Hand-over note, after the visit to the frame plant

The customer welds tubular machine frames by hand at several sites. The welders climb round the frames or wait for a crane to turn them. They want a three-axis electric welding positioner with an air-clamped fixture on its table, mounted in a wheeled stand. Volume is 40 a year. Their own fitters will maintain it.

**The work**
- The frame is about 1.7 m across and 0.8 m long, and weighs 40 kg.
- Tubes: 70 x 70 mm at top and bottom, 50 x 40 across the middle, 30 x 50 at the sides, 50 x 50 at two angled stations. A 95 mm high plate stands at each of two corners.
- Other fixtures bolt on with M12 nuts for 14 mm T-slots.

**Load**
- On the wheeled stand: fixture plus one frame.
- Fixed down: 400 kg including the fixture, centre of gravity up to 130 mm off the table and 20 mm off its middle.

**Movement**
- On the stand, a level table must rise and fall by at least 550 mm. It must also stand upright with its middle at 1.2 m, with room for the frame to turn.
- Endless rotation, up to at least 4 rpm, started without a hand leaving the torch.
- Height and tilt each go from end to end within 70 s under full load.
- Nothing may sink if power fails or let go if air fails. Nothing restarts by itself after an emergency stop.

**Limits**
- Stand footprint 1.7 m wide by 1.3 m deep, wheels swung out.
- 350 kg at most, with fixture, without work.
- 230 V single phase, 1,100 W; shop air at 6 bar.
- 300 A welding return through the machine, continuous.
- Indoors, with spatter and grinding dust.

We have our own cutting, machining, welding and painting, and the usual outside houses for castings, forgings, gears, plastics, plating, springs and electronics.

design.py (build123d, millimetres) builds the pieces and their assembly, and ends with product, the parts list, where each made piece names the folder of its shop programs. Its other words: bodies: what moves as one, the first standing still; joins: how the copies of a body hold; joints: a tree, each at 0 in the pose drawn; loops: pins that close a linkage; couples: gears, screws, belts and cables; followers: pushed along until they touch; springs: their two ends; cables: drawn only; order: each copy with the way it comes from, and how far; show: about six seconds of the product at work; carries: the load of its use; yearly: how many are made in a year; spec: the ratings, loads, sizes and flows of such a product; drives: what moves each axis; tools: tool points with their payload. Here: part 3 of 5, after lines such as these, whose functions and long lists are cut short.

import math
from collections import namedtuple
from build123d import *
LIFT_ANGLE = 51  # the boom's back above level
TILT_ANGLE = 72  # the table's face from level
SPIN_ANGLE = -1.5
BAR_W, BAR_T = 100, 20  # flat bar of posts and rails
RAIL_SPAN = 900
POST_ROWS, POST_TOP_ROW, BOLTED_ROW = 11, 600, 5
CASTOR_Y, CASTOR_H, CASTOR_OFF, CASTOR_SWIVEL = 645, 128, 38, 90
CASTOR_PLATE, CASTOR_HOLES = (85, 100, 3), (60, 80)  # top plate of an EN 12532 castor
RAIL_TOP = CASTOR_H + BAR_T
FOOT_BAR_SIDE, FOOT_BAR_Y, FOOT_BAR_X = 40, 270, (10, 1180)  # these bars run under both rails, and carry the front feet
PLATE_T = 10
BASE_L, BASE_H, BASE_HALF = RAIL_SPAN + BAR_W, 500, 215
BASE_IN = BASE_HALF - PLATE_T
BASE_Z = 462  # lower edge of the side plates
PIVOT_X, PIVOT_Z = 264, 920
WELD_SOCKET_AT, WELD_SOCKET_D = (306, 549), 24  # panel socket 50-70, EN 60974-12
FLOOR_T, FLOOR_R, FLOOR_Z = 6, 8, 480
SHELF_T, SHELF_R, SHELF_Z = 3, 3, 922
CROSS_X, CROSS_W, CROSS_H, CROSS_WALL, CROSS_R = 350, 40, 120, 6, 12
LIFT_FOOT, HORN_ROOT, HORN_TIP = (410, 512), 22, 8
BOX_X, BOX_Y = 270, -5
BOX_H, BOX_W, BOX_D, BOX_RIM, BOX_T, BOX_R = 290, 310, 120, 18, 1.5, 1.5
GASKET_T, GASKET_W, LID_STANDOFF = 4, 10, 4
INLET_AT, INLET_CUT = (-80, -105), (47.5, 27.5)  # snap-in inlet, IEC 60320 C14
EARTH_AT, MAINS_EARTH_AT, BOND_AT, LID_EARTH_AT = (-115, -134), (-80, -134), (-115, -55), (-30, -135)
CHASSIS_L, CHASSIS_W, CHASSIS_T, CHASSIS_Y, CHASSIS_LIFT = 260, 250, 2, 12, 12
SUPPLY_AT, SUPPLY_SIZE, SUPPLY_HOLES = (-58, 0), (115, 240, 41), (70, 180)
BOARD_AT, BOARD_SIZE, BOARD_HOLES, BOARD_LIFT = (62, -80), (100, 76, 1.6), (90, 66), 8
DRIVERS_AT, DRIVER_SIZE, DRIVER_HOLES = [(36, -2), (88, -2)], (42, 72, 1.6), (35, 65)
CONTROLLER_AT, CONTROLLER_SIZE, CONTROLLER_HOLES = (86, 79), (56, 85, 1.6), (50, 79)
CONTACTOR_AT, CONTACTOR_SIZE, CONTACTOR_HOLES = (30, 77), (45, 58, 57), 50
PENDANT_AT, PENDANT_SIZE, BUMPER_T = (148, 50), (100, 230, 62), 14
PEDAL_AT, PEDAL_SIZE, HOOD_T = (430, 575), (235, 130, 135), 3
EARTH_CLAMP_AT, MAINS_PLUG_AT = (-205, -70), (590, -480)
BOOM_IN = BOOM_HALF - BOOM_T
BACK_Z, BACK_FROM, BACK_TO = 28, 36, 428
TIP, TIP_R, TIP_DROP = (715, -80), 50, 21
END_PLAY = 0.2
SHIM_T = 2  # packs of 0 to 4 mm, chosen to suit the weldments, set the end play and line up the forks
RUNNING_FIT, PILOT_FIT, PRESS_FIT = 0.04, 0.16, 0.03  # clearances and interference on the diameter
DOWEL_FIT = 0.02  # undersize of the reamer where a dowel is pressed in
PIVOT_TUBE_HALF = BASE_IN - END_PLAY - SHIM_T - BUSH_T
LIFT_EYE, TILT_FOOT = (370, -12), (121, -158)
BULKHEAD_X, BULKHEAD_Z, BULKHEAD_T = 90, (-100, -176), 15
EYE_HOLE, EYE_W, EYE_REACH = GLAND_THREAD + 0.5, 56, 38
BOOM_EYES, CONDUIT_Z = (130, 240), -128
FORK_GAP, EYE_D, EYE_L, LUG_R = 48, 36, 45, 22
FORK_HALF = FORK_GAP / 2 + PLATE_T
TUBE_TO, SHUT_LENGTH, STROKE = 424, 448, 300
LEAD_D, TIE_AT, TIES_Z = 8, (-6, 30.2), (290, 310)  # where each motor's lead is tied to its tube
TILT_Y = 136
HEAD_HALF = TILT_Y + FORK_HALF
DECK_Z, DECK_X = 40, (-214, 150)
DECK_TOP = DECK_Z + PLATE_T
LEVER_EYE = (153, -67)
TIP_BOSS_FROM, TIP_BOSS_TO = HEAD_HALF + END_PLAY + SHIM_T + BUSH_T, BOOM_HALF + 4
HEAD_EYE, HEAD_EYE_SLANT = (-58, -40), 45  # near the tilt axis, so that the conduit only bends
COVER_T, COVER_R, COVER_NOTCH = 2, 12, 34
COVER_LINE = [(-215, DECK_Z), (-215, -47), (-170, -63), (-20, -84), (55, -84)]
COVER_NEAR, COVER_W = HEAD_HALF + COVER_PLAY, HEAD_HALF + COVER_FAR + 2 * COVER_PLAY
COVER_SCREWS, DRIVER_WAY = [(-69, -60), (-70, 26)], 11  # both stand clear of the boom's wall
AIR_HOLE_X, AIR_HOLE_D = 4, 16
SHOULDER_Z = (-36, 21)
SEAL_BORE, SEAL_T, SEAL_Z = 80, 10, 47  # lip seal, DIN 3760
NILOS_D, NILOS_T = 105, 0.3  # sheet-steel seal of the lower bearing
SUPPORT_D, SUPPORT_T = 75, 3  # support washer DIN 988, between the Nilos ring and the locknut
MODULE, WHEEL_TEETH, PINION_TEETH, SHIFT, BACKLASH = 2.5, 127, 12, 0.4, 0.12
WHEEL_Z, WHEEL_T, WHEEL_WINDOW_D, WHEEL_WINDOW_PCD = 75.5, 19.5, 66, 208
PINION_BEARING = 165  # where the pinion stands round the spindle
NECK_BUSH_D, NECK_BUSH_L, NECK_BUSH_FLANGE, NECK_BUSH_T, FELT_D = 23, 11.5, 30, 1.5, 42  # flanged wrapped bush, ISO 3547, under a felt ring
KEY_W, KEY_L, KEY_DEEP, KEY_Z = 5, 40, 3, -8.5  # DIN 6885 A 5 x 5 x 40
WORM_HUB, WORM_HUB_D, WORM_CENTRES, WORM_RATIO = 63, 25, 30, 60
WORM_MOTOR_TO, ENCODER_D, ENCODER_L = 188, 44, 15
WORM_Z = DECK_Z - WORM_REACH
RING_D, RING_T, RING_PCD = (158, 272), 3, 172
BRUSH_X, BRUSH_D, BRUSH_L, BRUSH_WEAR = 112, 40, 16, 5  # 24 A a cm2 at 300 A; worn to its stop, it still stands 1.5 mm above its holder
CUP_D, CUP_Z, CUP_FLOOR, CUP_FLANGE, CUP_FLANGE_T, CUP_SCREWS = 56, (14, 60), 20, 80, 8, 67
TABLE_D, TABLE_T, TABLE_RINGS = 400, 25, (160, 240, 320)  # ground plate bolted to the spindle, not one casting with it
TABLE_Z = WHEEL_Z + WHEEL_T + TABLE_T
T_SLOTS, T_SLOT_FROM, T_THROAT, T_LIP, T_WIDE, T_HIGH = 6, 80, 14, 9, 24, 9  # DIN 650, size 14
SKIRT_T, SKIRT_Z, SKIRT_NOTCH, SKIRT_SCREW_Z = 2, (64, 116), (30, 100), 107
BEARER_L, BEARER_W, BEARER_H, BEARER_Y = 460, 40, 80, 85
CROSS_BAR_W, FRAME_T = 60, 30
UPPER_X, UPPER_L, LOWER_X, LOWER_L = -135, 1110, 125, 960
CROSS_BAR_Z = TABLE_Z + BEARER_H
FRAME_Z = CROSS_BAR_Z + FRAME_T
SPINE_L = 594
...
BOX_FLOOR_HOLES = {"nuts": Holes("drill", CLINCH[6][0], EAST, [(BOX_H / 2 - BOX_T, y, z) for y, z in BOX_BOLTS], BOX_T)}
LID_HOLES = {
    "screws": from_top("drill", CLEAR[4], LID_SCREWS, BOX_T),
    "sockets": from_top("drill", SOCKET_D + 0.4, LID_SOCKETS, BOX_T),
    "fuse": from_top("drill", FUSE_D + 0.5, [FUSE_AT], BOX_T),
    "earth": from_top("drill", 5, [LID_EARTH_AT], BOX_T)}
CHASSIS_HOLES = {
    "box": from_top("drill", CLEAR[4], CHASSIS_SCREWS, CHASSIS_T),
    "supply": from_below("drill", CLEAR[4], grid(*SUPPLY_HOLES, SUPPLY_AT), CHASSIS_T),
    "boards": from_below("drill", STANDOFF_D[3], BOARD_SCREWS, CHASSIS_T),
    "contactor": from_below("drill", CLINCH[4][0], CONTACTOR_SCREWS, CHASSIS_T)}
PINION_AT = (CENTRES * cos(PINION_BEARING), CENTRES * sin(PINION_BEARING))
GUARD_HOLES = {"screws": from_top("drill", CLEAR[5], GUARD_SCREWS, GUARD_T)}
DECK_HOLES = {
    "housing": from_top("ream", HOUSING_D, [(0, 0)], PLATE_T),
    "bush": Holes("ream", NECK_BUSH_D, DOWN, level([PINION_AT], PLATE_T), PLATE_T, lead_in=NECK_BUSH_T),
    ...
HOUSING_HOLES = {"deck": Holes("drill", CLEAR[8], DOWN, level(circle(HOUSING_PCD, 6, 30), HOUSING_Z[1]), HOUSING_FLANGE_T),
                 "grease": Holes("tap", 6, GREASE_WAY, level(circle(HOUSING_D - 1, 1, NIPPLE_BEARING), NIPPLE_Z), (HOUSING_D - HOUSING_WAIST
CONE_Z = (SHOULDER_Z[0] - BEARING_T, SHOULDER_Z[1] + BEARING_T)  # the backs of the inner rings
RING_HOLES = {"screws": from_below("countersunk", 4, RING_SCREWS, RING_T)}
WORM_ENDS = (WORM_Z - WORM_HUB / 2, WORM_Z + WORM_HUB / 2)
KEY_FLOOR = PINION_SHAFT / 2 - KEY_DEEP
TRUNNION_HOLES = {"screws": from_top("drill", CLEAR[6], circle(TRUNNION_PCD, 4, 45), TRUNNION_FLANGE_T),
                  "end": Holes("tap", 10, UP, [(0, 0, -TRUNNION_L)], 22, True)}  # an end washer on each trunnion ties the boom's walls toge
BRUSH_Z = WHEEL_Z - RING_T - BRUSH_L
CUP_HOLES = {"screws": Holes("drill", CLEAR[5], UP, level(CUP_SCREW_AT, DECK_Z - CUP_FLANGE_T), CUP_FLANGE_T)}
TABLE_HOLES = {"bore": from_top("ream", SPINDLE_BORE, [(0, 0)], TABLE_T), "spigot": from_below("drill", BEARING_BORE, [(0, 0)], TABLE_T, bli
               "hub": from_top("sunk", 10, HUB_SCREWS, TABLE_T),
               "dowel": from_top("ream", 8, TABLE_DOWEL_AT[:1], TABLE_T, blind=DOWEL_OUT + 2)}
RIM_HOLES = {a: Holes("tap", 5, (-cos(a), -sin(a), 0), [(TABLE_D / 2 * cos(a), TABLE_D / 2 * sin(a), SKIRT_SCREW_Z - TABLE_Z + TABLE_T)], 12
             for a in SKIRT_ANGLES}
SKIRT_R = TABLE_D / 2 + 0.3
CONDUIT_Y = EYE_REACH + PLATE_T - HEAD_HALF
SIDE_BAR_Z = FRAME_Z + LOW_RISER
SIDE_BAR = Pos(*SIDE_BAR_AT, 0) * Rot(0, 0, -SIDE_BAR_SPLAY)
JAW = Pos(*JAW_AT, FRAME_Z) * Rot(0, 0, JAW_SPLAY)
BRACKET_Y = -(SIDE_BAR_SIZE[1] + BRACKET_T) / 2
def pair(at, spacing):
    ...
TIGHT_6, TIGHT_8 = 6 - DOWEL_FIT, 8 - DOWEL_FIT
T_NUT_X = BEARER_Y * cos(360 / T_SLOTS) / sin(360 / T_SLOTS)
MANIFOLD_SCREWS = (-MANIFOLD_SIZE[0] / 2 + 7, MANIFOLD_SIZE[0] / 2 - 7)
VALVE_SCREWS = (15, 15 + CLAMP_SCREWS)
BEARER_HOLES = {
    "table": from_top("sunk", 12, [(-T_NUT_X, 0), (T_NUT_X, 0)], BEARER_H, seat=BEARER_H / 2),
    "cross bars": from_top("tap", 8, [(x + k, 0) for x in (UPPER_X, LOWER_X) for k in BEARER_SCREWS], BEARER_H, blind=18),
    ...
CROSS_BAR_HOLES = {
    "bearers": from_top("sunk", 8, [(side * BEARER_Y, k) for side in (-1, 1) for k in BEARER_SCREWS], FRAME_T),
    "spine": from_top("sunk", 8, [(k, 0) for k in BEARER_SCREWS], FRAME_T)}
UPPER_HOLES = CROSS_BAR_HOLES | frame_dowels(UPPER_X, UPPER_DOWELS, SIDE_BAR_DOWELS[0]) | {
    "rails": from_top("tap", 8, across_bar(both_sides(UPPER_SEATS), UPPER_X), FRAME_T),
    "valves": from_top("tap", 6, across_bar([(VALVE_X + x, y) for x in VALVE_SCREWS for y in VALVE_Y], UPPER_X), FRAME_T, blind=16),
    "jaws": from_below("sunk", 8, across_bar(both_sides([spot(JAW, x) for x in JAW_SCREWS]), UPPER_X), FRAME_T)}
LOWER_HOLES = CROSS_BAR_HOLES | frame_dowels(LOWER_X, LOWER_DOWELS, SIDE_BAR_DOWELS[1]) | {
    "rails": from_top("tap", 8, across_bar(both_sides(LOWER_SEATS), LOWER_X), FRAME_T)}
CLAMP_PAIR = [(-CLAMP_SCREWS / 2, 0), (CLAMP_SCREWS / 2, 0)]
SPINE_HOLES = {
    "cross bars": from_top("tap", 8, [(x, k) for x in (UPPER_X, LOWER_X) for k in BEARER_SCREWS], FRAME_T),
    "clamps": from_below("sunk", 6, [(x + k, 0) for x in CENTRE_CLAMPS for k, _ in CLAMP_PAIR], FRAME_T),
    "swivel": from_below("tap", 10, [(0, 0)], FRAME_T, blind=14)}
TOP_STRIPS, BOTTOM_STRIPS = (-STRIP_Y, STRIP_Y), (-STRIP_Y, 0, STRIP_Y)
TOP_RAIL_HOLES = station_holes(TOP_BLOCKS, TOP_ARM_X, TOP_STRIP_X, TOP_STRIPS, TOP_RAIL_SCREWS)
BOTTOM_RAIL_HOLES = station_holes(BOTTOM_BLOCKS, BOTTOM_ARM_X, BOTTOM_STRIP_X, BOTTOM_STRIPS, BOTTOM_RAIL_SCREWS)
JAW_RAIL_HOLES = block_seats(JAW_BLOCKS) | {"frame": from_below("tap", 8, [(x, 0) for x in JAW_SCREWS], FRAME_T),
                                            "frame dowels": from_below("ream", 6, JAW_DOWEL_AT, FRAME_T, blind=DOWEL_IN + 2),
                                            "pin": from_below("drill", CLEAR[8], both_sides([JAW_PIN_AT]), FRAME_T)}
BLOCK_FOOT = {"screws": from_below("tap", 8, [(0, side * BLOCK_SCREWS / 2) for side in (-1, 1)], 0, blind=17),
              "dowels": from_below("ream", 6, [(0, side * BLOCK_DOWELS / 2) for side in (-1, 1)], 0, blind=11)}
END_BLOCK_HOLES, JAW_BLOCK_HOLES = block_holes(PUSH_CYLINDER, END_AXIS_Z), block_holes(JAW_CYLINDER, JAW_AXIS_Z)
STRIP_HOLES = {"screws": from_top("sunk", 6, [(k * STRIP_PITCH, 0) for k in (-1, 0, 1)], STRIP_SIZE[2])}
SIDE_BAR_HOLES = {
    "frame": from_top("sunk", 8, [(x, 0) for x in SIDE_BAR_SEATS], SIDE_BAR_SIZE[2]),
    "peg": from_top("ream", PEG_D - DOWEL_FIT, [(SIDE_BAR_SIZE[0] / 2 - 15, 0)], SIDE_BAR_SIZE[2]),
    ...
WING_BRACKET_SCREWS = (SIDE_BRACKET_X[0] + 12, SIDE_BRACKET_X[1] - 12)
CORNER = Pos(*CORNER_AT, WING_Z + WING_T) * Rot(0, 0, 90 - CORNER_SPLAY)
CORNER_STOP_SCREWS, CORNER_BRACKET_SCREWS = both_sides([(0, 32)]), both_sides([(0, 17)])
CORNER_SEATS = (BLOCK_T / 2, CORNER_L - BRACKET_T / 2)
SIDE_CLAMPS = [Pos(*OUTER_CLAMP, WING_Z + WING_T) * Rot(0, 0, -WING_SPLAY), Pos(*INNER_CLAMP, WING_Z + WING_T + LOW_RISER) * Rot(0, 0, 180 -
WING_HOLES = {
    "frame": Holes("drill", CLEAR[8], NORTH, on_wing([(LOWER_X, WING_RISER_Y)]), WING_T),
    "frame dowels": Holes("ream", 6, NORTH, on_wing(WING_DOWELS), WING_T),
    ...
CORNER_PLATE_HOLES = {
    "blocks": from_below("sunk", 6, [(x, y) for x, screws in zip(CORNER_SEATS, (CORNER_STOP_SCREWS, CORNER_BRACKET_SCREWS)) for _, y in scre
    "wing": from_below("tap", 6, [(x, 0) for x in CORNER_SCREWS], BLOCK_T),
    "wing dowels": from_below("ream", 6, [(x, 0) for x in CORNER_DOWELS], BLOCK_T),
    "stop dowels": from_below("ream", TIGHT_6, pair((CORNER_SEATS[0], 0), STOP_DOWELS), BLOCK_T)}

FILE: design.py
CORNER_STOP_HOLES = {"screws": from_below("tap", 6, CORNER_STOP_SCREWS, 0, blind=15),
                     "dowels": from_below("ream", 6, pair((0, 0), STOP_DOWELS), 0, blind=17)}
CORNER_BRACKET_HOLES = {
    "screws": from_below("tap", 6, CORNER_BRACKET_SCREWS, 0, blind=15),
    "cylinder": Holes("tap", CORNER_CYLINDER.screw, WEST,
                      [(BRACKET_T / 2, y, z) for y, z in grid(CORNER_CYLINDER.grid, CORNER_CYLINDER.grid, (0, CORNER_AXIS_Z))], BRACKET_T)}
on_bracket = lambda points: [(x, -BRACKET_T / 2, z) for x, z in points]
SIDE_BRACKET_HOLES = {
    "bar": Holes("drill", CLEAR[6], NORTH, on_bracket([(x, SIDE_BAR_Z + SIDE_BAR_SIZE[2] / 2) for x in SIDE_BRACKET_SCREWS]), BRACKET_T),
    "cylinder": Holes("tap", PUSH_CYLINDER.screw, NORTH, on_bracket(grid(PUSH_CYLINDER.grid, PUSH_CYLINDER.grid, SIDE_PUSHER)), BRACKET_T),
    "rod": Holes("drill", PUSH_CYLINDER.rod + 2, NORTH, on_bracket([SIDE_PUSHER]), BRACKET_T),
    "wing": Holes("tap", 6, UP, [(x, 0, SIDE_BRACKET_Z[0]) for x in WING_BRACKET_SCREWS], 14, True)}
ARM_SQUARE = CLAMP_SQUARE + 0.05
CLAMP_ARM_HOLES = {"broach's pilot": from_top("drill", CLAMP_SQUARE + 0.5, [(0, 0)], CLAMP_ARM_SIZE[2]),
                   "pad": from_top("sunk", 5, [(-x, 0) for x in PAD_SCREWS], CLAMP_ARM_SIZE[2])}
PAD_HOLES = {"screws": from_top("tap", 5, [(PAD_X - x, 0) for x in PAD_SCREWS], PAD_SIZE[2], blind=12)}
CENTRE_PAD_PROFILE = [(0, -CENTRE_PAD_L), (CENTRE_PAD_D - 2, -CENTRE_PAD_L), (CENTRE_PAD_D, 1 - CENTRE_PAD_L), (CENTRE_PAD_D, 0), (0, 0)]
CENTRE_PAD_HOLES = {"screw": Holes("tap", 5, DOWN, [(0, 0, 0)], 12, True)}
SIDE_ROD_TIP = BRACKET_Y - BRACKET_T / 2 + PUSH_CYLINDER.out + PUSH_CYLINDER.stroke  # from the middle of the side bar, with the jaw open
SIDE_JAW_HOLES = {"screw": Holes("drill", CLEAR[8], WEST, [(SIDE_JAW_Y[1], 0, SIDE_PUSHER[1])], SIDE_JAW_Y[1] - SIDE_ROD_TIP)}
CLAMP_ROD_TOP = CLAMP_ARM_Z + CLAMP_ARM_SIZE[2] - 1
CLAMP_THREADS = {"base": from_below("tap", 6, CLAMP_PAIR, 0, blind=16)}
CLAMP_ROD_THREADS = {"end": from_top("tap", 8, [(0, 0)], CLAMP_ROD_TOP, blind=18)}


def riser_holes(high):
    return {"pair": from_top("drill", CLEAR[6], CLAMP_PAIR, high), "middle": from_top("drill", CLEAR[8], [(0, 0)], high)}


def arm_holes(long):
    return {"rail": from_top("tap", 8, [(ARM_FROM + k * ARM_PITCH, 0) for k in (-1, 0, 1)], ARM_SIDE),
            "dowels": from_top("ream", TIGHT_6, [(ARM_FROM + side * ARM_DOWELS / 2, 0) for side in (-1, 1)], ARM_SIDE),
            "peg": from_top("ream", PEG_D - DOWEL_FIT, [(long - PEG_IN, 0)], ARM_SIDE)}


def make_bearer():
    return bar((BEARER_L, BEARER_W, BEARER_H), BEARER_HOLES)


def make_upper_cross_bar():
    return bar((UPPER_L, CROSS_BAR_W, FRAME_T), UPPER_HOLES, dressed=True)


def make_lower_cross_bar():
    return bar((LOWER_L, CROSS_BAR_W, FRAME_T), LOWER_HOLES, dressed=True)


def make_spine():
    return bar((SPINE_L, CROSS_BAR_W, FRAME_T), SPINE_HOLES, -2)


def dowel_slot(arm):
    """Its outline on the rail's underside. It points at the arm's other dowel."""
    with BuildSketch(mode=Mode.PRIVATE) as slot:
        with Locations((arm, ARM_DOWELS / 2)):
            SlotOverall(DOWEL_SLOT_L, DOWEL_SLOT_W, rotation=90)
    return slot.sketch


def station_rail(ends, holes, arm):
    with BuildPart() as rail:
        add(bar((ends[1] - ends[0], STATION_W, FRAME_T), holes, sum(ends) / 2))
        extrude(dowel_slot(arm), amount=ARM_DOWEL_DEEP, dir=UP, mode=Mode.SUBTRACT)
    return rail.part


def make_top_rail():
    return station_rail(TOP_RAIL_X, TOP_RAIL_HOLES, TOP_ARM_X)


def make_bottom_rail():
    return station_rail(BOTTOM_RAIL_X, BOTTOM_RAIL_HOLES, BOTTOM_ARM_X)


def make_jaw_rail():
    return bar((JAW_RAIL_L, STATION_W, FRAME_T), JAW_RAIL_HOLES, JAW_RAIL_L / 2)


def make_side_bar():
    return bar(SIDE_BAR_SIZE, SIDE_BAR_HOLES)


def make_short_arm():
    return bar((SHORT_ARM, ARM_SIDE, ARM_SIDE), arm_holes(SHORT_ARM), SHORT_ARM / 2, dressed=True)


def make_long_arm():
    return bar((LONG_ARM, ARM_SIDE, ARM_SIDE), arm_holes(LONG_ARM), LONG_ARM / 2, dressed=True)


def make_end_block():
    return bar((BLOCK_T, STATION_W, HIGH_BLOCK), END_BLOCK_HOLES)


def make_middle_block():
    return bar((BLOCK_T, STATION_W, LOW_BLOCK), END_BLOCK_HOLES)


def make_jaw_block():
    return bar((BLOCK_T, STATION_W, HIGH_BLOCK), JAW_BLOCK_HOLES)


def make_high_stop():
    return bar((BLOCK_T, STATION_W, HIGH_BLOCK), BLOCK_FOOT)


def make_low_stop():
    return bar((BLOCK_T, STATION_W, STOP_BLOCK), BLOCK_FOOT)


def make_guide_strip():
    return bar(STRIP_SIZE, STRIP_HOLES)


def make_low_riser():
    return bar((RISER_W, RISER_W, LOW_RISER), riser_holes(LOW_RISER))


def make_high_riser():
    return bar((RISER_W, RISER_W, HIGH_RISER), riser_holes(HIGH_RISER))


def make_corner_stop():
    return bar(CORNER_STOP_SIZE, CORNER_STOP_HOLES)


def make_corner_bracket():
    return bar(CORNER_BRACKET_SIZE, CORNER_BRACKET_HOLES)


def make_corner_plate():
    half = [(CORNER_L, CORNER_BRACKET_SIZE[1] / 2), (BLOCK_T + 5, CORNER_STOP_SIZE[1] / 2), (0, CORNER_STOP_SIZE[1] / 2)]
    return flat_piece(rounded(half + [(x, -y) for x, y in half[::-1]]), BLOCK_T, CORNER_PLATE_HOLES)


def make_clamp_pad():
    return bar(PAD_SIZE, PAD_HOLES)


def make_centre_pad():
    return turned(CENTRE_PAD_PROFILE, CENTRE_PAD_HOLES)


def side_jaw_outline():
    """Its foot runs under the side bar and its lip on top, so that the bar, and not the rod, takes the work's moment."""
    (low, high), (throat, back) = SIDE_JAW_Z, SIDE_JAW_Y
    under, over = SIDE_BAR_Z - SIDE_JAW_PLAY, SIDE_BAR_Z + SIDE_BAR_SIZE[2] + SIDE_JAW_PLAY
    return rounded([(SIDE_ROD_TIP, low), (back, low, 2), (back, high, 8), (SIDE_JAW_FACE, high, 2), (SIDE_JAW_FACE, over, 1),
                    (throat, over, 1), (throat, under, 1), (SIDE_ROD_TIP, under, 1)])


def make_side_jaw():
    with BuildPart() as jaw:
        extrude(Plane.XZ * side_jaw_outline(), amount=SIDE_JAW_T / 2, both=True)
        drill(SIDE_JAW_HOLES)
    return jaw.part


def make_clamp_arm():
    long, wide, high = CLAMP_ARM_SIZE
    hub = wide / 2
    with BuildPart() as arm:
        with BuildSketch():
            add(rounded([(hub, -hub, 4), (hub, hub, 4), (-hub, hub), (hub - long, 9, 3), (hub - long, -9, 3), (-hub, -hub)]))
            Rectangle(ARM_SQUARE, ARM_SQUARE, mode=Mode.SUBTRACT)
        extrude(amount=high)
        drill(CLAMP_ARM_HOLES)
    return arm.part


def make_side_bracket():
    (left, right), (low, high) = SIDE_BRACKET_X, SIDE_BRACKET_Z
    with BuildPart() as plate:
        with Locations(((left + right) / 2, 0, low)):
            Box(right - left, BRACKET_T, high - low, align=LOW)
        drill(SIDE_BRACKET_HOLES)
    return plate.part


def wing_outline():
    return rounded([(x, -y, 9) for x, y in WING_OUTLINE])


def make_wing_plate():
    with BuildPart() as wing:
        extrude(Plane.XZ * wing_outline(), amount=WING_T / 2, both=True)
        drill(WING_HOLES)
    return wing.part


def ports(side, length):
    """The two air ports of a cylinder that stands on z = 0, in its +x face."""
    return Holes("drill", PORT_D, WEST, [(side / 2, 0, z) for z in (PORT_FROM_END, length - PORT_FROM_END)], PORT_DEEP)


def port_threads(holes):
    return [thread(PORT_D, PORT_PITCH, p, Vector(p) + Vector(holes.way) * PORT_DEEP) for p in holes.at]


def fixing(cylinder):
    return Holes("sunk", cylinder.screw, DOWN, level(grid(cylinder.grid, cylinder.grid), cylinder.length), cylinder.length, False, CYLINDER_SEAT)


def nose(cylinder):
    """The end where the rod comes out, with z into the body."""
    return Location() if cylinder.through else Pos(0, 0, cylinder.length) * Rot(180, 0, 0)


def cylinder_body(cylinder):
    """It seats on z = 0."""
    half = cylinder.side / 2
    with BuildPart() as body:
        with BuildSketch():
            RectangleRounded(cylinder.side, cylinder.side, 4)
            with Locations((0, half), (0, -half)):  # sensor grooves
                Rectangle(5, 8, mode=Mode.SUBTRACT)
            with Locations((-half, 0)):
                Rectangle(8, 5, mode=Mode.SUBTRACT)
        extrude(amount=cylinder.length)
        with Locations(nose(cylinder)):
            Cylinder(cylinder.rod / 2 + 0.05, cylinder.length - 16, align=LOW, mode=Mode.SUBTRACT)
            with Locations((0, 0, cylinder.length)):  # centring recess
                Cylinder(4.5, 2, align=HIGH, mode=Mode.SUBTRACT)
                if cylinder == PUSH_CYLINDER:
                    with PolarLocations(0, 4), Locations(COVER_RIVET):  # the sunk screws of the end cover
                        Cylinder(3.2, 1, align=HIGH, mode=Mode.SUBTRACT)
                        Cylinder(1.3, 2.5, align=HIGH, mode=Mode.SUBTRACT)
            add(make_ring(GUIDE_SEAM_D - 1.6, GUIDE_SEAM_D, 0.8), mode=Mode.SUBTRACT)  # the seam round the rod's guide
        drill({"fixing": fixing(cylinder), "ports": ports(cylinder.side, cylinder.length)})
    return body.part


def rod_thread(cylinder):
    return {"end": Holes("tap", cylinder.thread, UP, [(0, 0, -cylinder.out)], ROD_THREAD_L, True)}


def cylinder_rod(cylinder):
    return turned([(0, -cylinder.out), (cylinder.rod - 1, -cylinder.out), (cylinder.rod, 0.5 - cylinder.out),
                   (cylinder.rod, cylinder.length - 16), (0, cylinder.length - 16)], rod_thread(cylinder))


def make_push_cylinder():
    return cylinder_body(PUSH_CYLINDER)


def make_push_rod():
    return cylinder_rod(PUSH_CYLINDER)


def make_jaw_cylinder():
    return cylinder_body(JAW_CYLINDER)


def make_jaw_rod():
    return cylinder_rod(JAW_CYLINDER)


def make_corner_cylinder():
    return cylinder_body(CORNER_CYLINDER)


def make_corner_rod():
    return cylinder_rod(CORNER_CYLINDER)


CLAMP_PORTS = Holes("drill", PORT_D, EAST, [(-CLAMP_SIDE / 2, 0, z) for z in (28, CLAMP_BODY - 12)], PORT_DEEP)

def make_swing_clamp():
    half = CLAMP_SIDE / 2
    with BuildPart() as body:
        with BuildSketch() as section:
            Rectangle(CLAMP_SIDE, CLAMP_SIDE)
            chamfer(section.vertices(), 4)
            with Locations(*[(x, side * half) for x in (-6, 6) for side in (-1, 1)]):  # sensor grooves
                Rectangle(4, 7, mode=Mode.SUBTRACT)
        extrude(amount=CLAMP_BODY)
        with Locations((0, 0, CLAMP_BODY)):
            Cylinder(CLAMP_COLLAR[0] / 2, CLAMP_COLLAR[1], align=LOW)
        with Locations((0, 0, CLAMP_BODY / 2 - CLAMP_STROKE)):
            Cylinder(CLAMP_ROD / 2 + 0.05, CLAMP_ARM_Z, align=LOW, mode=Mode.SUBTRACT)
        drill(CLAMP_THREADS | {"ports": CLAMP_PORTS})
    return body.part


def make_swing_rod():
    with BuildPart() as rod:
        with Locations((0, 0, CLAMP_ARM_Z)):
            Cylinder(CLAMP_ROD / 2, CLAMP_ARM_Z - CLAMP_BODY / 2, align=HIGH)
            Box(CLAMP_SQUARE, CLAMP_SQUARE, CLAMP_ROD_TOP - CLAMP_ARM_Z, align=LOW)
        drill(CLAMP_ROD_THREADS)
    return rod.part


def make_air_elbow():
    with BuildPart() as elbow:
        with BuildSketch():
            RegularPolygon(6.5, 6, major_radius=False)
        extrude(amount=5)
        Cylinder(PORT_D / 2, 6, align=HIGH)
        Cylinder(6, ELBOW_H + 6.4, align=LOW)
        with Locations(Location((0, 0, ELBOW_H), (0, 90, 0))):
            Cylinder(5.5, ELBOW_REACH, align=LOW)
    return elbow.part


def tube_connector(*ways):
    """A push-in connector with a leg in each of these directions."""
    with BuildPart() as connector:
        Box(UNION_D, UNION_D, UNION_D)
        chamfer(connector.edges(), 1.5)
        for way in ways:
            with Locations(Plane((0, 0, 0), z_dir=way)):
                Cylinder(UNION_D / 2 - 0.5, UNION_REACH, align=LOW)
                with Locations((0, 0, UNION_REACH)):
                    Cylinder(UNION_D / 2, 3, align=HIGH)  # release ring
    return connector.part


def make_tube_elbow():
    return tube_connector(UP, EAST)


def make_tube_tee():
    return tube_connector(UP, EAST, WEST)


VALVE_HOLES = {"fixing": from_top("drill", CLEAR[6], [(side * x, 0) for x in VALVE_SCREWS for side in (-1, 1)], VALVE_SIZE[2])}
VALVE_PORTS = (-28, 0, 28)


def make_hand_valve():
    with BuildPart() as valve:
        Box(*VALVE_SIZE, align=LOW)
        chamfer(valve.edges().filter_by(Axis.Z), 2)
        with Locations(*[Location((x, -VALVE_SIZE[1] / 2, VALVE_SIZE[2] - 18), (90, 0, 0)) for x in VALVE_PORTS]):
            Cylinder(6.5, 16, align=LOW)
        drill(VALVE_HOLES)
    return valve.part


def make_valve_lever():
    return turned([(0, 0), (24, 0), (22, 8), (12, 15), (7, 15), (7, 29), (14, 31), (20, 35), (22, 40), (20, 45), (14, 49), (0, 51)])


def make_silencer():
    return turned([(0, 0), (17, 0), (17, 13), (14, 16), (0, 16)])


MANIFOLD_OUTLETS = [(k - (MANIFOLD_PORTS - 1) / 2) * MANIFOLD_PITCH for k in range(MANIFOLD_PORTS)]


def make_manifold():
    long, deep, high = MANIFOLD_SIZE
    with BuildPart() as block:
        Box(long, high, deep, align=LOW)
        with Locations(*[(x, y, deep) for x in MANIFOLD_OUTLETS for y in MANIFOLD_ROWS]):
            Cylinder(6, 8, align=LOW)
        with Locations(*[(x, y, deep + 8) for x in MANIFOLD_OUTLETS for y in MANIFOLD_ROWS]):
            Cylinder(TUBE_D / 2, TUBE_IN, align=HIGH, mode=Mode.SUBTRACT)
        with Locations(*[Location((-long / 2, y, deep / 2), (0, -90, 0)) for y in MANIFOLD_ROWS]):  # feeds
            Cylinder(6, 8, align=LOW)
        drill({"fixing": from_top("drill", CLEAR[5], [(x, 0) for x in MANIFOLD_SCREWS], deep)})
    return block.part


CHECK_HOLES = {"fixing": from_top("drill", CLEAR[5], [(side * CHECK_SCREWS / 2, 0) for side in (-1, 1)], MANIFOLD_SIZE[1])}


def make_check_valve():
    """Both lines pass through it. It shuts the clamping line until the releasing line has pressure, or its button is pressed."""
    _, deep, high = MANIFOLD_SIZE
    with BuildPart() as valve:
        Box(CHECK_L, high, deep, align=LOW)
        with Locations(*[Location((0, y, deep / 2), (0, 90, 0)) for y in MANIFOLD_ROWS]):
            Cylinder(6, CHECK_L + 16)
        with Locations((0, 0, deep)):
            Cylinder(4, 5, align=LOW)
        drill(CHECK_HOLES)
    return valve.part


def make_blanking_plug():
    stem = TUBE_D + PRESS_FIT
    return turned([(0, -TUBE_IN), (stem - 1, -TUBE_IN), (stem, 0.5 - TUBE_IN), (stem, 3), (9, 3), (9, 14), (0, 14)])


def make_air_swivel():
    with BuildPart() as swivel:
        add(turned([(0, -10), (10, -10), (10, 0), (17, 0), (17, 30), (14, 30), (14, 28), (8.1, 28), (8.1, 24), (11.1, 24), (11.1, 20), (0, 20)]))
        with Locations((0, 0, 12)), Locations(Rot(0, 90, 0)):
            Cylinder(5.5, 44)
    return swivel.part


def make_swivel_inlet():
    """The half of the rotary union that stands still with the air line."""
    return turned([(0, 20.05), (11, 20.05), (11, 23.95), (8, 23.95), (8, 28.1), (12, 28.1), (12, 42), (0, 42)])


def make_tube_clip():
    with BuildPart() as clip:
        add(turned([(0, -10), (5, -10), (5, 0), (12, 0), (12, 3), (7, 5), (7, CLIP_H), (0, CLIP_H)]))
        with Locations(Location((0, 0, CLIP_H), (0, 90, 0))):
            Cylinder(7, 8)
            Cylinder(TUBE_D / 2 + 0.2, 8, mode=Mode.SUBTRACT)
    return clip.part


def make_air_coupling():
    return turned([(0, -58), (8, -58), (8, -50), (11, -48), (11, -38), (16, -36), (16, -22), (13, -20), (13, -6), (9, 0), (0, 0)])


# ================================================================ standard fasteners
def hex_socket(d, top, deep):
    with BuildSketch(Plane.XY.offset(top), mode=Mode.PRIVATE) as socket:
        RegularPolygon(KEY_SIZE[d] / 2, 6, major_radius=False)
    extrude(Plane.XY.offset(top) * socket.sketch_local, amount=deep, dir=DOWN, mode=Mode.SUBTRACT)


def screw(d, length, head, deep):
    """A shank under a round head of this half section, with a hexagon socket."""
    with BuildPart() as piece:
        add(turned([(0, -length), (d - 1, -length), (d, 0.5 - length), *head, (0, head[-1][1])]))
        hex_socket(d, head[-1][1], deep)
    return piece.part


def make_cap_screw(d, length):
    return screw(d, length, [(d, 0), (HEAD_D[d], 0), (HEAD_D[d], 0.9 * d), (0.9 * HEAD_D[d], d)], 0.55 * d)


def make_button_screw(d, length):
    return screw(d, length, [(d, 0), (1.9 * d, 0), (1.9 * d, 0.08 * d), (1.6 * d, 0.33 * d), (d, 0.55 * d)], 0.35 * d)


def make_countersunk_screw(d, length):
    return screw(d, length, [(d, -0.62 * d), (2.24 * d, 0)], 0.4 * d)


def make_nut(d, flats=None, high=None):
    with BuildPart() as nut:
        with BuildSketch():
            RegularPolygon((flats or NUT[d][0]) / 2, 6, major_radius=False)
            Circle(d / 2, mode=Mode.SUBTRACT)
        extrude(amount=high or NUT[d][1])
    return nut.part


def make_base_nut():
    with BuildPart() as nut:
        add(make_nut(8))
        add(turned([(8, NUT[8][1]), (12.2, NUT[8][1]), (10.4, 9.2), (8, 9.2)]))  # the collar round the nylon insert
    return nut.part


def make_hex_bolt(d, length):
    with BuildPart() as bolt:
        with BuildSketch():
            RegularPolygon(NUT[d][0] / 2, 6, major_radius=False)
        extrude(amount=0.66 * d)
        Cylinder(d / 2, length, align=HIGH)
    return bolt.part


def make_ring(bore, d, thick):
    return turned([(bore, 0), (d, 0), (d, thick), (bore, thick)])


def make_threaded_rod(d, length):
    return turned([(0, -length), (d - 1.2, -length), (d, 0.6 - length), (d, 0), (0, 0)])


def make_dowel(d, length):
    return turned([(0, 0), (0.8 * d, 0), (d, 0.1 * d), (d, length - 0.1 * d), (0.8 * d, length), (0, length)])


def make_clinch_nut(d):
    shank, body, high = CLINCH[d]
    return turned([(d, -0.9), (shank, -0.9), (shank, 0), (body, 0), (body, high), (d, high)])


# ================================================================ where everything stands
FLIP = Rot(180, 0, 0)
BOOM = Pos(PIVOT_X, 0, PIVOT_Z) * Rot(0, -LIFT_ANGLE, 0)
HEAD = BOOM * Pos(TIP[0], 0, TIP[1]) * Rot(0, LIFT_ANGLE + TILT_ANGLE, 0)
TABLE = HEAD * Rot(0, 0, SPIN_ANGLE)
PINION_TURN = PINION_BEARING + 180 + 180 / PINION_TEETH + (PINION_BEARING - SPIN_ANGLE) * WHEEL_TEETH / PINION_TEETH
WORM = HEAD * Pos(*PINION_AT, 0)
PINION = WORM * Rot(0, 0, PINION_TURN)
BRUSH = HEAD * Pos(BRUSH_X, 0, 0)
BOX = Plane((BOX_X, BOX_Y, FLOOR_Z + BOX_H / 2), UP, WEST).location
LID = BOX * Pos(0, 0, BOX_D + LID_GAP)
CHASSIS = BOX * Pos(0, CHASSIS_Y, CHASSIS_LIFT)
PENDANT = Pos(*PENDANT_AT, SHELF_Z)
WELD_SOCKET = Pos(WELD_SOCKET_AT[0], -BASE_HALF, WELD_SOCKET_AT[1]) * Rot(90, 0, 0)


def upright(y):
    """A plate that is drawn flat stands across y, with its underside at y and its top toward -y."""
    return Pos(0, y, 0) * Rot(90, 0, 0)


def fork(y):
    return [upright(y - FORK_GAP / 2), upright(y + FORK_HALF)]


def on(places, holes, sunk=None, only=slice(None)):
    """What goes into these holes of each of these copies."""
    return [place * mouth for place in places for mouth in mouths(holes, sunk)[only]]


def inside(places, offsets):
    return [place * offset for place in places for offset in offsets]


def mirrored(places):
    """Near and far copies on the table; such a piece is symmetric about its own xz plane."""
    flip = lambda v: Vector(v.X, -v.Y, v.Z)
    far = [Plane(flip(p.origin), flip(p.x_dir), flip(p.z_dir)).location for p in map(Plane, places)]
    return inside([TABLE], places + far)


def actuator(foot, eye, turn):
    run = eye.position - foot.position
    return Pos(foot.position) * Rot(0, math.degrees(math.atan2(run.X, run.Z)), 0) * Rot(0, 0, turn), run.length


PINS = [Pos(LIFT_FOOT[0], 0, LIFT_FOOT[1]), BOOM * Pos(LIFT_EYE[0], 0, LIFT_EYE[1]),
        BOOM * Pos(TILT_FOOT[0], TILT_Y, TILT_FOOT[1]), HEAD * Pos(LEVER_EYE[0], TILT_Y, LEVER_EYE[1])]
LIFT, LIFT_LENGTH = actuator(*PINS[:2], 0)
TILT, TILT_LENGTH = actuator(*PINS[2:], 180)

AT = {}
# stand
STAND_X = (BAR_W / 2, BAR_W / 2 + RAIL_SPAN)
POST_FEET = [Pos(x, 0, RAIL_TOP) * Rot(0, 0, turn) for x in STAND_X for turn in (0, 180)]
AT["Stand rail"] = [Pos(x, 0, CASTOR_H) * Rot(0, 0, 90) for x in STAND_X]
AT["Post"] = inside(POST_FEET, [Plane((0, -BASE_HALF, 0), UP, SOUTH).location])
AT["Foot block"] = inside(POST_FEET, [Pos(0, -FOOT_Y, 0)])
AT["Foot bar"] = [Pos(0, side * FOOT_BAR_Y, CASTOR_H - FOOT_BAR_SIDE) for side in (-1, 1)]
AT["Front foot"] = inside(AT["Foot bar"], [Pos(FRONT_FOOT_X, 0, -FRONT_FOOT_H)])
AT["Foot bar screw"] = on(AT["Foot bar"], FOOT_BAR_HOLES["rails"]) + on(AT["Foot bar"], FOOT_BAR_HOLES["foot"])
AT["Castor"] = AT["Castor wheel"] = [Pos(x, end * CASTOR_Y, CASTOR_H) * Rot(0, 0, CASTOR_SWIVEL) for x in STAND_X for end in (-1, 1)]
AT["Castor bolt"] = on(AT["Stand rail"], RAIL_HOLES["castors"], -CASTOR_PLATE[2])
AT["Foot screw"] = on(AT["Foot block"], FOOT_HOLES["rail"])
AT["Post screw"] = on(AT["Post"], POST_HOLES["foot"])
AT["Base bolt"] = on(AT["Post"], POST_HOLES["grid"], only=slice(2 * BOLTED_ROW, 2 * BOLTED_ROW + 2))
AT["Base washer"] = inside(AT["Base bolt"], [Pos(0, 0, POST_HOLES["grid"].seat - BAR_T - PLATE_T) * FLIP])
AT["Base nut"] = inside(AT["Base washer"], [Pos(0, 0, 1.6)])
# base
AT["Near side plate"], AT["Far side plate"] = [upright(-BASE_IN)], [upright(BASE_HALF)]
AT["Floor plate"] = AT["Shelf"] = [Location()]
AT["Anchor pad"] = [Pos(x, y, BASE_Z) for x, y in ANCHORS]
AT["Cross tube"] = [Pos(CROSS_X, 0, FLOOR_Z + CROSS_H / 2)]
AT["Foot lug"] = fork(0)
AT["Boom pin"] = [Pos(PIVOT_X, 0, PIVOT_Z) * Rot(90, 0, 0)]
AT["Pin key"] = inside(AT["Boom pin"], [Pos(PIN_KEY_FLOOR, 0, -BASE_HALF)])
AT["End washer"] = on(AT["Boom pin"], BOOM_PIN_HOLES["near"]) + on(AT["Boom pin"], BOOM_PIN_HOLES["far"])
AT["Actuator pin"] = inside(PINS[:2], [upright(FORK_HALF) * FLIP]) + inside(PINS[2:], [upright(-FORK_HALF)])
AT["Lock screw"] = on(AT["Actuator pin"], PIN_HOLES["lock"])
AT["Welding socket"] = AT["Welding plug"] = [WELD_SOCKET]
AT["Welding socket nut"] = [WELD_SOCKET * Pos(0, 0, -PLATE_T) * FLIP]
AT["Earth clamp"] = [Pos(*EARTH_CLAMP_AT, 0) * Rot(0, 0, 25)]
AT["Mains plug"] = [Pos(*MAINS_PLUG_AT, 18.25) * Rot(0, -90, 0)]
AT["Pedal base"] = AT["Pedal hood"] = [Pos(*PEDAL_AT, 0)]
AT["Pendant case"] = AT["Pendant guard"] = [PENDANT]
AT["Pendant knob"] = [PENDANT * Pos(x, y, PENDANT_SIZE[2] - 4) for x, y in grid(44, 34, (0, 22))]
AT["Stop button"], AT["Start button"] = ([PENDANT * Pos(x, 78, PENDANT_SIZE[2] - 4)] for x in (20, -24))
# control box
AT["Control box"], AT["Box lid"], AT["Mounting plate"] = [BOX], [LID], [CHASSIS]
AT["Box roof"], AT["Box floor"] = [BOX], [BOX * Rot(0, 0, 180)]
AT["Lid gasket"] = [BOX * Pos(0, 0, BOX_D - (GASKET_T - LID_GAP) / 2)]
AT["Box nut"] = on(AT["Box floor"], BOX_FLOOR_HOLES["nuts"])
AT["Box screw"] = [Pos(x, y, FLOOR_Z - FLOOR_T) * FLIP for x, y in BOX_FEET]
AT["Clinch nut"] = on([CHASSIS], CHASSIS_HOLES["contactor"])
AT["Lid standoff"] = inside(on([BOX], BOX_HOLES["lid"]), [FLIP])
AT["Plate standoff"] = on([BOX], BOX_HOLES["chassis"], BOX_T)
AT["Board standoff"] = inside(on([CHASSIS], CHASSIS_HOLES["boards"]), [FLIP])
AT["Board screw"] = inside(AT["Board standoff"], [Pos(0, 0, BOARD_LIFT + BOARD_SIZE[2])])
AT["Lid screw"] = on([LID], LID_HOLES["screws"])
AT["Plate screw"] = on([CHASSIS], CHASSIS_HOLES["box"])
AT["Supply screw"] = on([CHASSIS], CHASSIS_HOLES["supply"])
AT["Contactor screw"] = inside(on([CHASSIS], CHASSIS_HOLES["contactor"], CHASSIS_T + 4), [FLIP])
AT["Power supply"], AT["Contactor"] = [CHASSIS * Pos(*SUPPLY_AT, CHASSIS_T)], [CHASSIS * Pos(*CONTACTOR_AT, CHASSIS_T)]
AT["Relay board"], AT["Speed controller"] = [CHASSIS * Pos(*BOARD_AT, BOARD_LIFT)], [CHASSIS * Pos(*CONTROLLER_AT, BOARD_LIFT)]
AT["Actuator driver"] = [CHASSIS * Pos(*at, BOARD_LIFT) for at in DRIVERS_AT]
AT["Mains inlet"] = [LID * Pos(*INLET_AT, BOX_T)]
AT["Cord connector"] = inside(AT["Mains inlet"], [Pos(-13, 0, 3)])
AT["Fuse holder"] = on([LID], LID_HOLES["fuse"])
AT["Fuse nut"] = inside(AT["Fuse holder"], [Pos(0, 0, -BOX_T) * FLIP])
AT["Earth stud"] = [BOX * Pos(*EARTH_AT, 0), LID * Pos(*LID_EARTH_AT, BOX_T) * FLIP, BOX * Pos(*MAINS_EARTH_AT, 0), BOX * Pos(*BOND_AT, BOX_T) * FLIP]
AT["Earth washer"] = inside(AT["Earth stud"], [Pos(0, 0, BOX_T)]) + on([Location()], FLOOR_HOLES["earth"])
AT["Earth tag"] = inside(AT["Earth washer"], [Pos(0, 0, 0.6)])
AT["Earth nut"], AT["Earth screw"] = inside(AT["Earth tag"][:-1], [Pos(0, 0, 1)]), inside(AT["Earth tag"][-1:], [Pos(0, 0, 1)])
SOCKETS = inside(on([BOX], BOX_HOLES["sockets"], BOX_T), [FLIP]) + on([LID], LID_HOLES["sockets"])  # three motors, encoder, hand control, pedal
AT["Panel socket"] = AT["Cable plug"] = [*SOCKETS[:3], SOCKETS[5]]
AT["Signal socket"] = AT["Signal plug"] = [SOCKETS[3]]
AT["Control socket"] = AT["Control plug"] = [SOCKETS[4]]
AT["Socket nut"] = inside(SOCKETS, [Pos(0, 0, -BOX_T) * FLIP])
# boom
BOOM_TIP = BOOM * Pos(TIP[0], 0, TIP[1])
OUTWARD = [Rot(90, 0, 0), Rot(-90, 0, 0)]
AT["Boom channel"] = [BOOM]
AT["Pivot tube"] = [BOOM * upright(PIVOT_TUBE_HALF)]
AT["Tip boss"] = inside(inside([BOOM_TIP], OUTWARD), [Pos(0, 0, TIP_BOSS_FROM)])
AT["Bush"] = inside(inside([BOOM], OUTWARD), [Pos(0, 0, PIVOT_TUBE_HALF)]) + inside(AT["Tip boss"], [FLIP])
AT["Boom rib"] = [BOOM * Plane.YZ.offset(BACK_TO - PLATE_T).location]
AT["Ear doubler"] = [BOOM_TIP * upright(y) for y in (PLATE_T - BOOM_IN, BOOM_IN)]
AT["Bulkhead"] = [BOOM * Plane.YZ.offset(BULKHEAD_X - BULKHEAD_T).location]
AT["Lift lug"], AT["Tilt lug"] = inside([BOOM], fork(0)), inside([BOOM], fork(TILT_Y))
AT["Boom eye"] = [BOOM * Plane((x, EYE_REACH - BOOM_IN, CONDUIT_Z), NORTH, EAST).location for x in BOOM_EYES]
AT["Actuator drive"] = AT["Actuator tube"] = [LIFT, TILT]
AT["Tube cap"], AT["Cable tie"] = inside([LIFT, TILT], [Pos(0, 0, TUBE_TO)]), [place * Pos(0, 0, z) for place, z in zip((LIFT, TILT), TIES_Z)]
AT["Actuator rod"] = [LIFT * Pos(0, 0, LIFT_LENGTH - SHUT_LENGTH), TILT * Pos(0, 0, TILT_LENGTH - SHUT_LENGTH)]
# head
AT["Deck"] = [HEAD * Pos(0, 0, DECK_Z)]
AT["Near cheek"], AT["Tilt lever"], AT["Far cheek"] = [HEAD * upright(PLATE_T - HEAD_HALF)], [HEAD * fork(TILT_Y)[0]], [HEAD * fork(TILT_Y)[1]]
IN_EYE = Plane((HEAD_EYE[0], CONDUIT_Y, HEAD_EYE[1]), NORTH, (-cos(HEAD_EYE_SLANT), 0, sin(HEAD_EYE_SLANT))).location
AT["Head eye"] = [HEAD * IN_EYE]
AT["Eye grommet"] = AT["Boom eye"][1:]
AT["Conduit gland"] = [AT["Boom eye"][0] * Pos(0, 0, PLATE_T) * FLIP, *AT["Head eye"]]
AT["Gland nut"] = inside(AT["Conduit gland"], [Pos(0, 0, PLATE_T)])
AT["Trunnion"] = inside(inside([HEAD], OUTWARD), [Pos(0, 0, HEAD_HALF - PLATE_T) * FLIP])
AT["Trunnion screw"] = on(AT["Trunnion"], TRUNNION_HOLES["screws"])
AT["Shim"] = [centre * way * Pos(0, 0, z) for centre, z in ((BOOM, BASE_IN - SHIM_T), (HEAD, HEAD_HALF), (HEAD, TIP_BOSS_TO + END_PLAY)) for way in OUTWARD]
AT["End washer"] += on(AT["Trunnion"], TRUNNION_HOLES["end"])
AT["Pivot screw"] = on(AT["End washer"], WASHER_HOLES["screw"])
AT["Cover wrap"] = [HEAD * Pos(0, -COVER_NEAR, 0)]
AT["Cover side"] = [HEAD * upright(-COVER_NEAR), HEAD * upright(COVER_W - COVER_NEAR + COVER_T)]
AT["Cover screw"] = [AT["Cover side"][0] * Pos(*p, COVER_T) for p in COVER_SCREWS] + [AT["Cover side"][1] * Pos(*p, 0) * FLIP for p in COVER_SCREWS]
AT["Cover grommet"] = [HEAD * Pos(AIR_HOLE_X, 0, COVER_LINE[-1][1] - COVER_T / 2)]
AT["Tube clip"] = [HEAD * Pos(*CLIP_AT, COVER_LINE[-1][1] - COVER_T / 2) * FLIP]
AT["Clip nut"] = inside(AT["Tube clip"], [Pos(0, 0, -COVER_T) * FLIP])
AT["Bearing housing"] = [HEAD]
AT["Housing screw"] = on([HEAD], HOUSING_HOLES["deck"])
AT["Grease nipple"] = on([HEAD], HOUSING_HOLES["grease"])
AT["Bearing cup"] = AT["Bearing cone"] = [HEAD * Pos(0, 0, SHOULDER_Z[1]), HEAD * Pos(0, 0, SHOULDER_Z[0]) * FLIP]
AT["Shaft seal"] = [HEAD * Pos(0, 0, SEAL_Z)]
AT["Guard spacer"], AT["Gear guard"] = on(AT["Deck"], DECK_HOLES["guard screws"]), [HEAD * Pos(0, 0, SKIRT_Z[0])]
AT["Guard screw"] = on(AT["Gear guard"], GUARD_HOLES["screws"])
AT["Gearmotor"], AT["Motor encoder"] = [WORM], [WORM * Pos(WORM_CENTRES, -WORM_MOTOR_TO, WORM_Z) * Rot(90, 0, 0)]
AT["Gearmotor bolt"] = on(AT["Deck"], DECK_HOLES["worm box bolts"])
AT["Neck bush"], AT["Felt ring"] = [WORM * Pos(0, 0, DECK_TOP)], [WORM * Pos(0, 0, DECK_TOP + NECK_BUSH_T)]
AT["Gearmotor shaft"] = AT["Pinion"] = [PINION]
AT["Key"] = [PINION * Pos(KEY_FLOOR, 0, KEY_Z)]
AT["Pinion washer"] = [PINION * Pos(0, 0, WORM_ENDS[0]) * FLIP]
AT["Pinion screw"] = inside(AT["Pinion washer"], [Pos(0, 0, 2)])
AT["Insulator"] = AT["Brush holder"] = [BRUSH]
AT["Insulator screw"] = on([BRUSH], CUP_HOLES["screws"])
AT["Brush spring"], AT["Brush"] = [BRUSH * Pos(0, 0, CUP_FLOOR)], [BRUSH * Pos(0, 0, BRUSH_Z)]
AT["Cable lug"] = [BRUSH * Pos(0, 0, CUP_Z[0] - BRUSH_WEAR - NUT[10][1]) * Rot(0, 0, -125)]
AT["Brush nut"] = [BRUSH * Pos(0, 0, CUP_Z[0] - BRUSH_WEAR) * FLIP, AT["Cable lug"][0] * Pos(0, 0, -4) * FLIP]
# table
AT["Spindle"], AT["Skirt"] = [TABLE], [TABLE, TABLE * Rot(0, 0, 180)]
AT["Nilos ring"] = [TABLE * Pos(0, 0, CONE_Z[0])]
AT["Support washer"] = AT["Locknut"] = [TABLE * Pos(0, 0, CONE_Z[0] - NILOS_T - SUPPORT_T)]
AT["Gear wheel"], AT["Slip ring"], AT["Table"] = [TABLE * Pos(0, 0, WHEEL_Z)], [TABLE * Pos(0, 0, WHEEL_Z - RING_T)], [TABLE * Pos(0, 0, TABLE_Z - TABLE_T)]
AT["Ring screw"] = on(AT["Slip ring"], RING_HOLES["screws"])
AT["Hub screw"] = on(AT["Table"], TABLE_HOLES["hub"])
AT["Skirt screw"] = [place for holes in RIM_HOLES.values() for place in on(AT["Table"], holes, TABLE_D / 2 - SKIRT_R - SKIRT_T)]
AT["T-nut"] = [TABLE * Pos(x, y, TABLE_Z - T_LIP) * Rot(0, 0, math.degrees(math.atan2(y, x))) for x, y in grid(2 * T_NUT_X, 2 * BEARER_Y)]
# fixture: the near half, which the far half mirrors
TOP_RAIL, BOTTOM_RAIL = Pos(0, -TOP_RAIL_Y, FRAME_Z), Pos(0, -BOTTOM_RAIL_Y, FRAME_Z)
TOP_SEATS, BOTTOM_SEATS, JAW_SEATS = ([rail * Pos(x, 0, FRAME_T) for x in blocks]
                                      for rail, blocks in ((TOP_RAIL, TOP_BLOCKS), (BOTTOM_RAIL, BOTTOM_BLOCKS), (JAW, JAW_BLOCKS)))
SIDE_BRACKET = SIDE_BAR * Pos(0, BRACKET_Y, 0)
WING = Pos(0, 0, WING_Z + WING_T / 2) * Rot(90, 0, 0)
BEARER = Pos(0, -BEARER_Y, TABLE_Z)
MANIFOLD = Pos(0, -BEARER_Y - BEARER_W / 2, MANIFOLD_Z) * Rot(90, 0, 0)
SHORT_ARM_AT, LONG_ARM_AT = (rail * Pos(x, ARM_FROM, -ARM_SIDE) * Rot(0, 0, -90) for rail, x in ((TOP_RAIL, TOP_ARM_X), (BOTTOM_RAIL, BOTTOM_ARM_X)))
behind = lambda seat, way, z: seat * Plane((way[0] * BLOCK_T / 2, 0, z), NORTH, way).location
CORNER_BLOCKS = [CORNER * Pos(x, 0, BLOCK_T) for x in CORNER_SEATS]
PUSH_CYLINDERS = [behind(TOP_SEATS[0], WEST, END_AXIS_Z), behind(BOTTOM_SEATS[3], EAST, END_AXIS_Z), behind(BOTTOM_SEATS[1], EAST, END_AXIS_Z),
                  SIDE_BRACKET * Plane((SIDE_PUSHER[0], -BRACKET_T / 2, SIDE_PUSHER[1]), EAST, SOUTH).location]
JAW_CYLINDERS = [behind(JAW_SEATS[1], EAST, JAW_AXIS_Z)]
CORNER_CYLINDERS = [CORNER_BLOCKS[1] * Plane((-BRACKET_T / 2, 0, CORNER_AXIS_Z), NORTH, WEST).location]
CYLINDERS = {"Push": (PUSH_CYLINDERS, PUSH_CYLINDER), "Jaw": (JAW_CYLINDERS, JAW_CYLINDER), "Corner": (CORNER_CYLINDERS, CORNER_CYLINDER)}
CENTRE_CLAMP_AT = [Pos(x, 0, z) * Rot(0, 0, turn)  # the ports face away from the work
                   for x, z, turn in zip(CENTRE_CLAMPS, (FRAME_Z, CROSS_BAR_Z, FRAME_Z), (180, 180, 0))]

VALVES = [Pos(VALVE_X, VALVE_Y[0], FRAME_Z), Pos(VALVE_X, VALVE_Y[1], FRAME_Z + HIGH_RISER) * Rot(0, 0, 180)]


def elbows(places, holes, exit):
    """An elbow in each port, its tube leaving this way on the table."""
    return [Plane(mouth.position, exit, Plane(mouth).z_dir).location for mouth in on(places, holes)]


def below(elbow, z, turn):
    """A connector in the tube that hangs from this elbow."""
    x, y, _ = (elbow * Pos(0, 0, ELBOW_H)).position
    return Pos(x, y, z) * Rot(0, 0, turn)


SIDE_CLAMP_IN = (sin(WING_SPLAY), cos(WING_SPLAY), 0)
PUSH_PORTS, JAW_PORTS, CORNER_PORTS = (ports(cylinder.side, cylinder.length) for _, cylinder in CYLINDERS.values())
# Of each pair of elbows the first releases and the second clamps.
SIDE_ELBOWS = [*elbows(PUSH_CYLINDERS[:2], PUSH_PORTS, DOWN), *elbows(PUSH_CYLINDERS[2:3], PUSH_PORTS, UP),
               *elbows(PUSH_CYLINDERS[3:], PUSH_PORTS, DOWN)[::-1], *elbows(JAW_CYLINDERS, JAW_PORTS, DOWN),
               *elbows(CORNER_CYLINDERS, CORNER_PORTS, UP)[::-1], *elbows(SIDE_CLAMPS, CLAMP_PORTS, SIDE_CLAMP_IN)]
CENTRE_ELBOWS = elbows(CENTRE_CLAMP_AT, CLAMP_PORTS, SOUTH)
END_UNIONS = [below(elbow, UNION_Z, turn) for elbow, turn in zip(SIDE_ELBOWS, (45, 25, 135, 155))]
TEES = [below(elbow, TEE_Z, -SIDE_BAR_SPLAY) for elbow in SIDE_ELBOWS[6:8]]
AT["Bearer"] = mirrored([BEARER])
AT["Table screw"] = on(AT["Bearer"], BEARER_HOLES["table"])
AT["Upper cross bar"], AT["Lower cross bar"] = ([TABLE * Pos(x, 0, CROSS_BAR_Z) * Rot(0, 0, 90)] for x in (UPPER_X, LOWER_X))
AT["Spine"] = [TABLE * Pos(0, 0, CROSS_BAR_Z - FRAME_T)]
AT["Frame screw"] = [place for holes in CROSS_BAR_HOLES.values() for place in on(AT["Upper cross bar"] + AT["Lower cross bar"], holes)]
AT["Top rail"], AT["Bottom rail"], AT["Jaw rail"] = mirrored([TOP_RAIL]), mirrored([BOTTOM_RAIL]), mirrored([JAW])
STATIONS = [(AT["Top rail"], TOP_RAIL_HOLES), (AT["Bottom rail"], BOTTOM_RAIL_HOLES), (AT["Jaw rail"], JAW_RAIL_HOLES)]
AT["Rail screw"] = [place for rails, holes in STATIONS[:2] for place in on(rails, holes["frame"])]
AT["Jaw screw"] = on(AT["Upper cross bar"], UPPER_HOLES["jaws"])
AT["Arm screw"] = [place for rails, holes in STATIONS[:2] for place in on(rails, holes["arm"])]
AT["Block screw"] = [place for rails, holes in STATIONS for place in on(rails, holes["blocks"])]
AT["Dowel"] = inside([place for rails, holes in STATIONS for place in on(rails, holes["dowels"])], [FLIP])
AT["End block"], AT["Middle block"], AT["Jaw block"] = mirrored([TOP_SEATS[0], BOTTOM_SEATS[3]]), mirrored([BOTTOM_SEATS[1]]), mirrored([JAW_SEATS[1]])
AT["High stop"], AT["Low stop"] = mirrored([TOP_SEATS[1], BOTTOM_SEATS[2]]), mirrored([BOTTOM_SEATS[0], JAW_SEATS[0]])
AT["Guide strip"] = mirrored([*[TOP_RAIL * Pos(TOP_STRIP_X, y, FRAME_T) for y in TOP_STRIPS],
                              *[BOTTOM_RAIL * Pos(BOTTOM_STRIP_X, y, FRAME_T) for y in BOTTOM_STRIPS]])
AT["Strip screw"] = on(AT["Guide strip"], STRIP_HOLES["screws"])
AT["Short arm"], AT["Long arm"] = mirrored([SHORT_ARM_AT]), mirrored([LONG_ARM_AT])
AT["Peg"] = mirrored([SHORT_ARM_AT * Pos(SHORT_ARM - PEG_IN, 0, 0), LONG_ARM_AT * Pos(LONG_ARM - PEG_IN, 0, -12),
                      SIDE_BAR * Pos(*SIDE_BAR_HOLES["peg"].at[0][:2], SIDE_BAR_Z - 20)])
AT["Jaw pin"] = mirrored([JAW * Pos(JAW_PIN_AT[0], -JAW_PIN_AT[1], FRAME_T + 52)])
AT["Jaw nut"] = inside(AT["Jaw pin"], [Pos(0, 0, -52), Pos(0, 0, -52 - FRAME_T) * FLIP])
AT["Side bar"] = mirrored([SIDE_BAR * Pos(0, 0, SIDE_BAR_Z)])
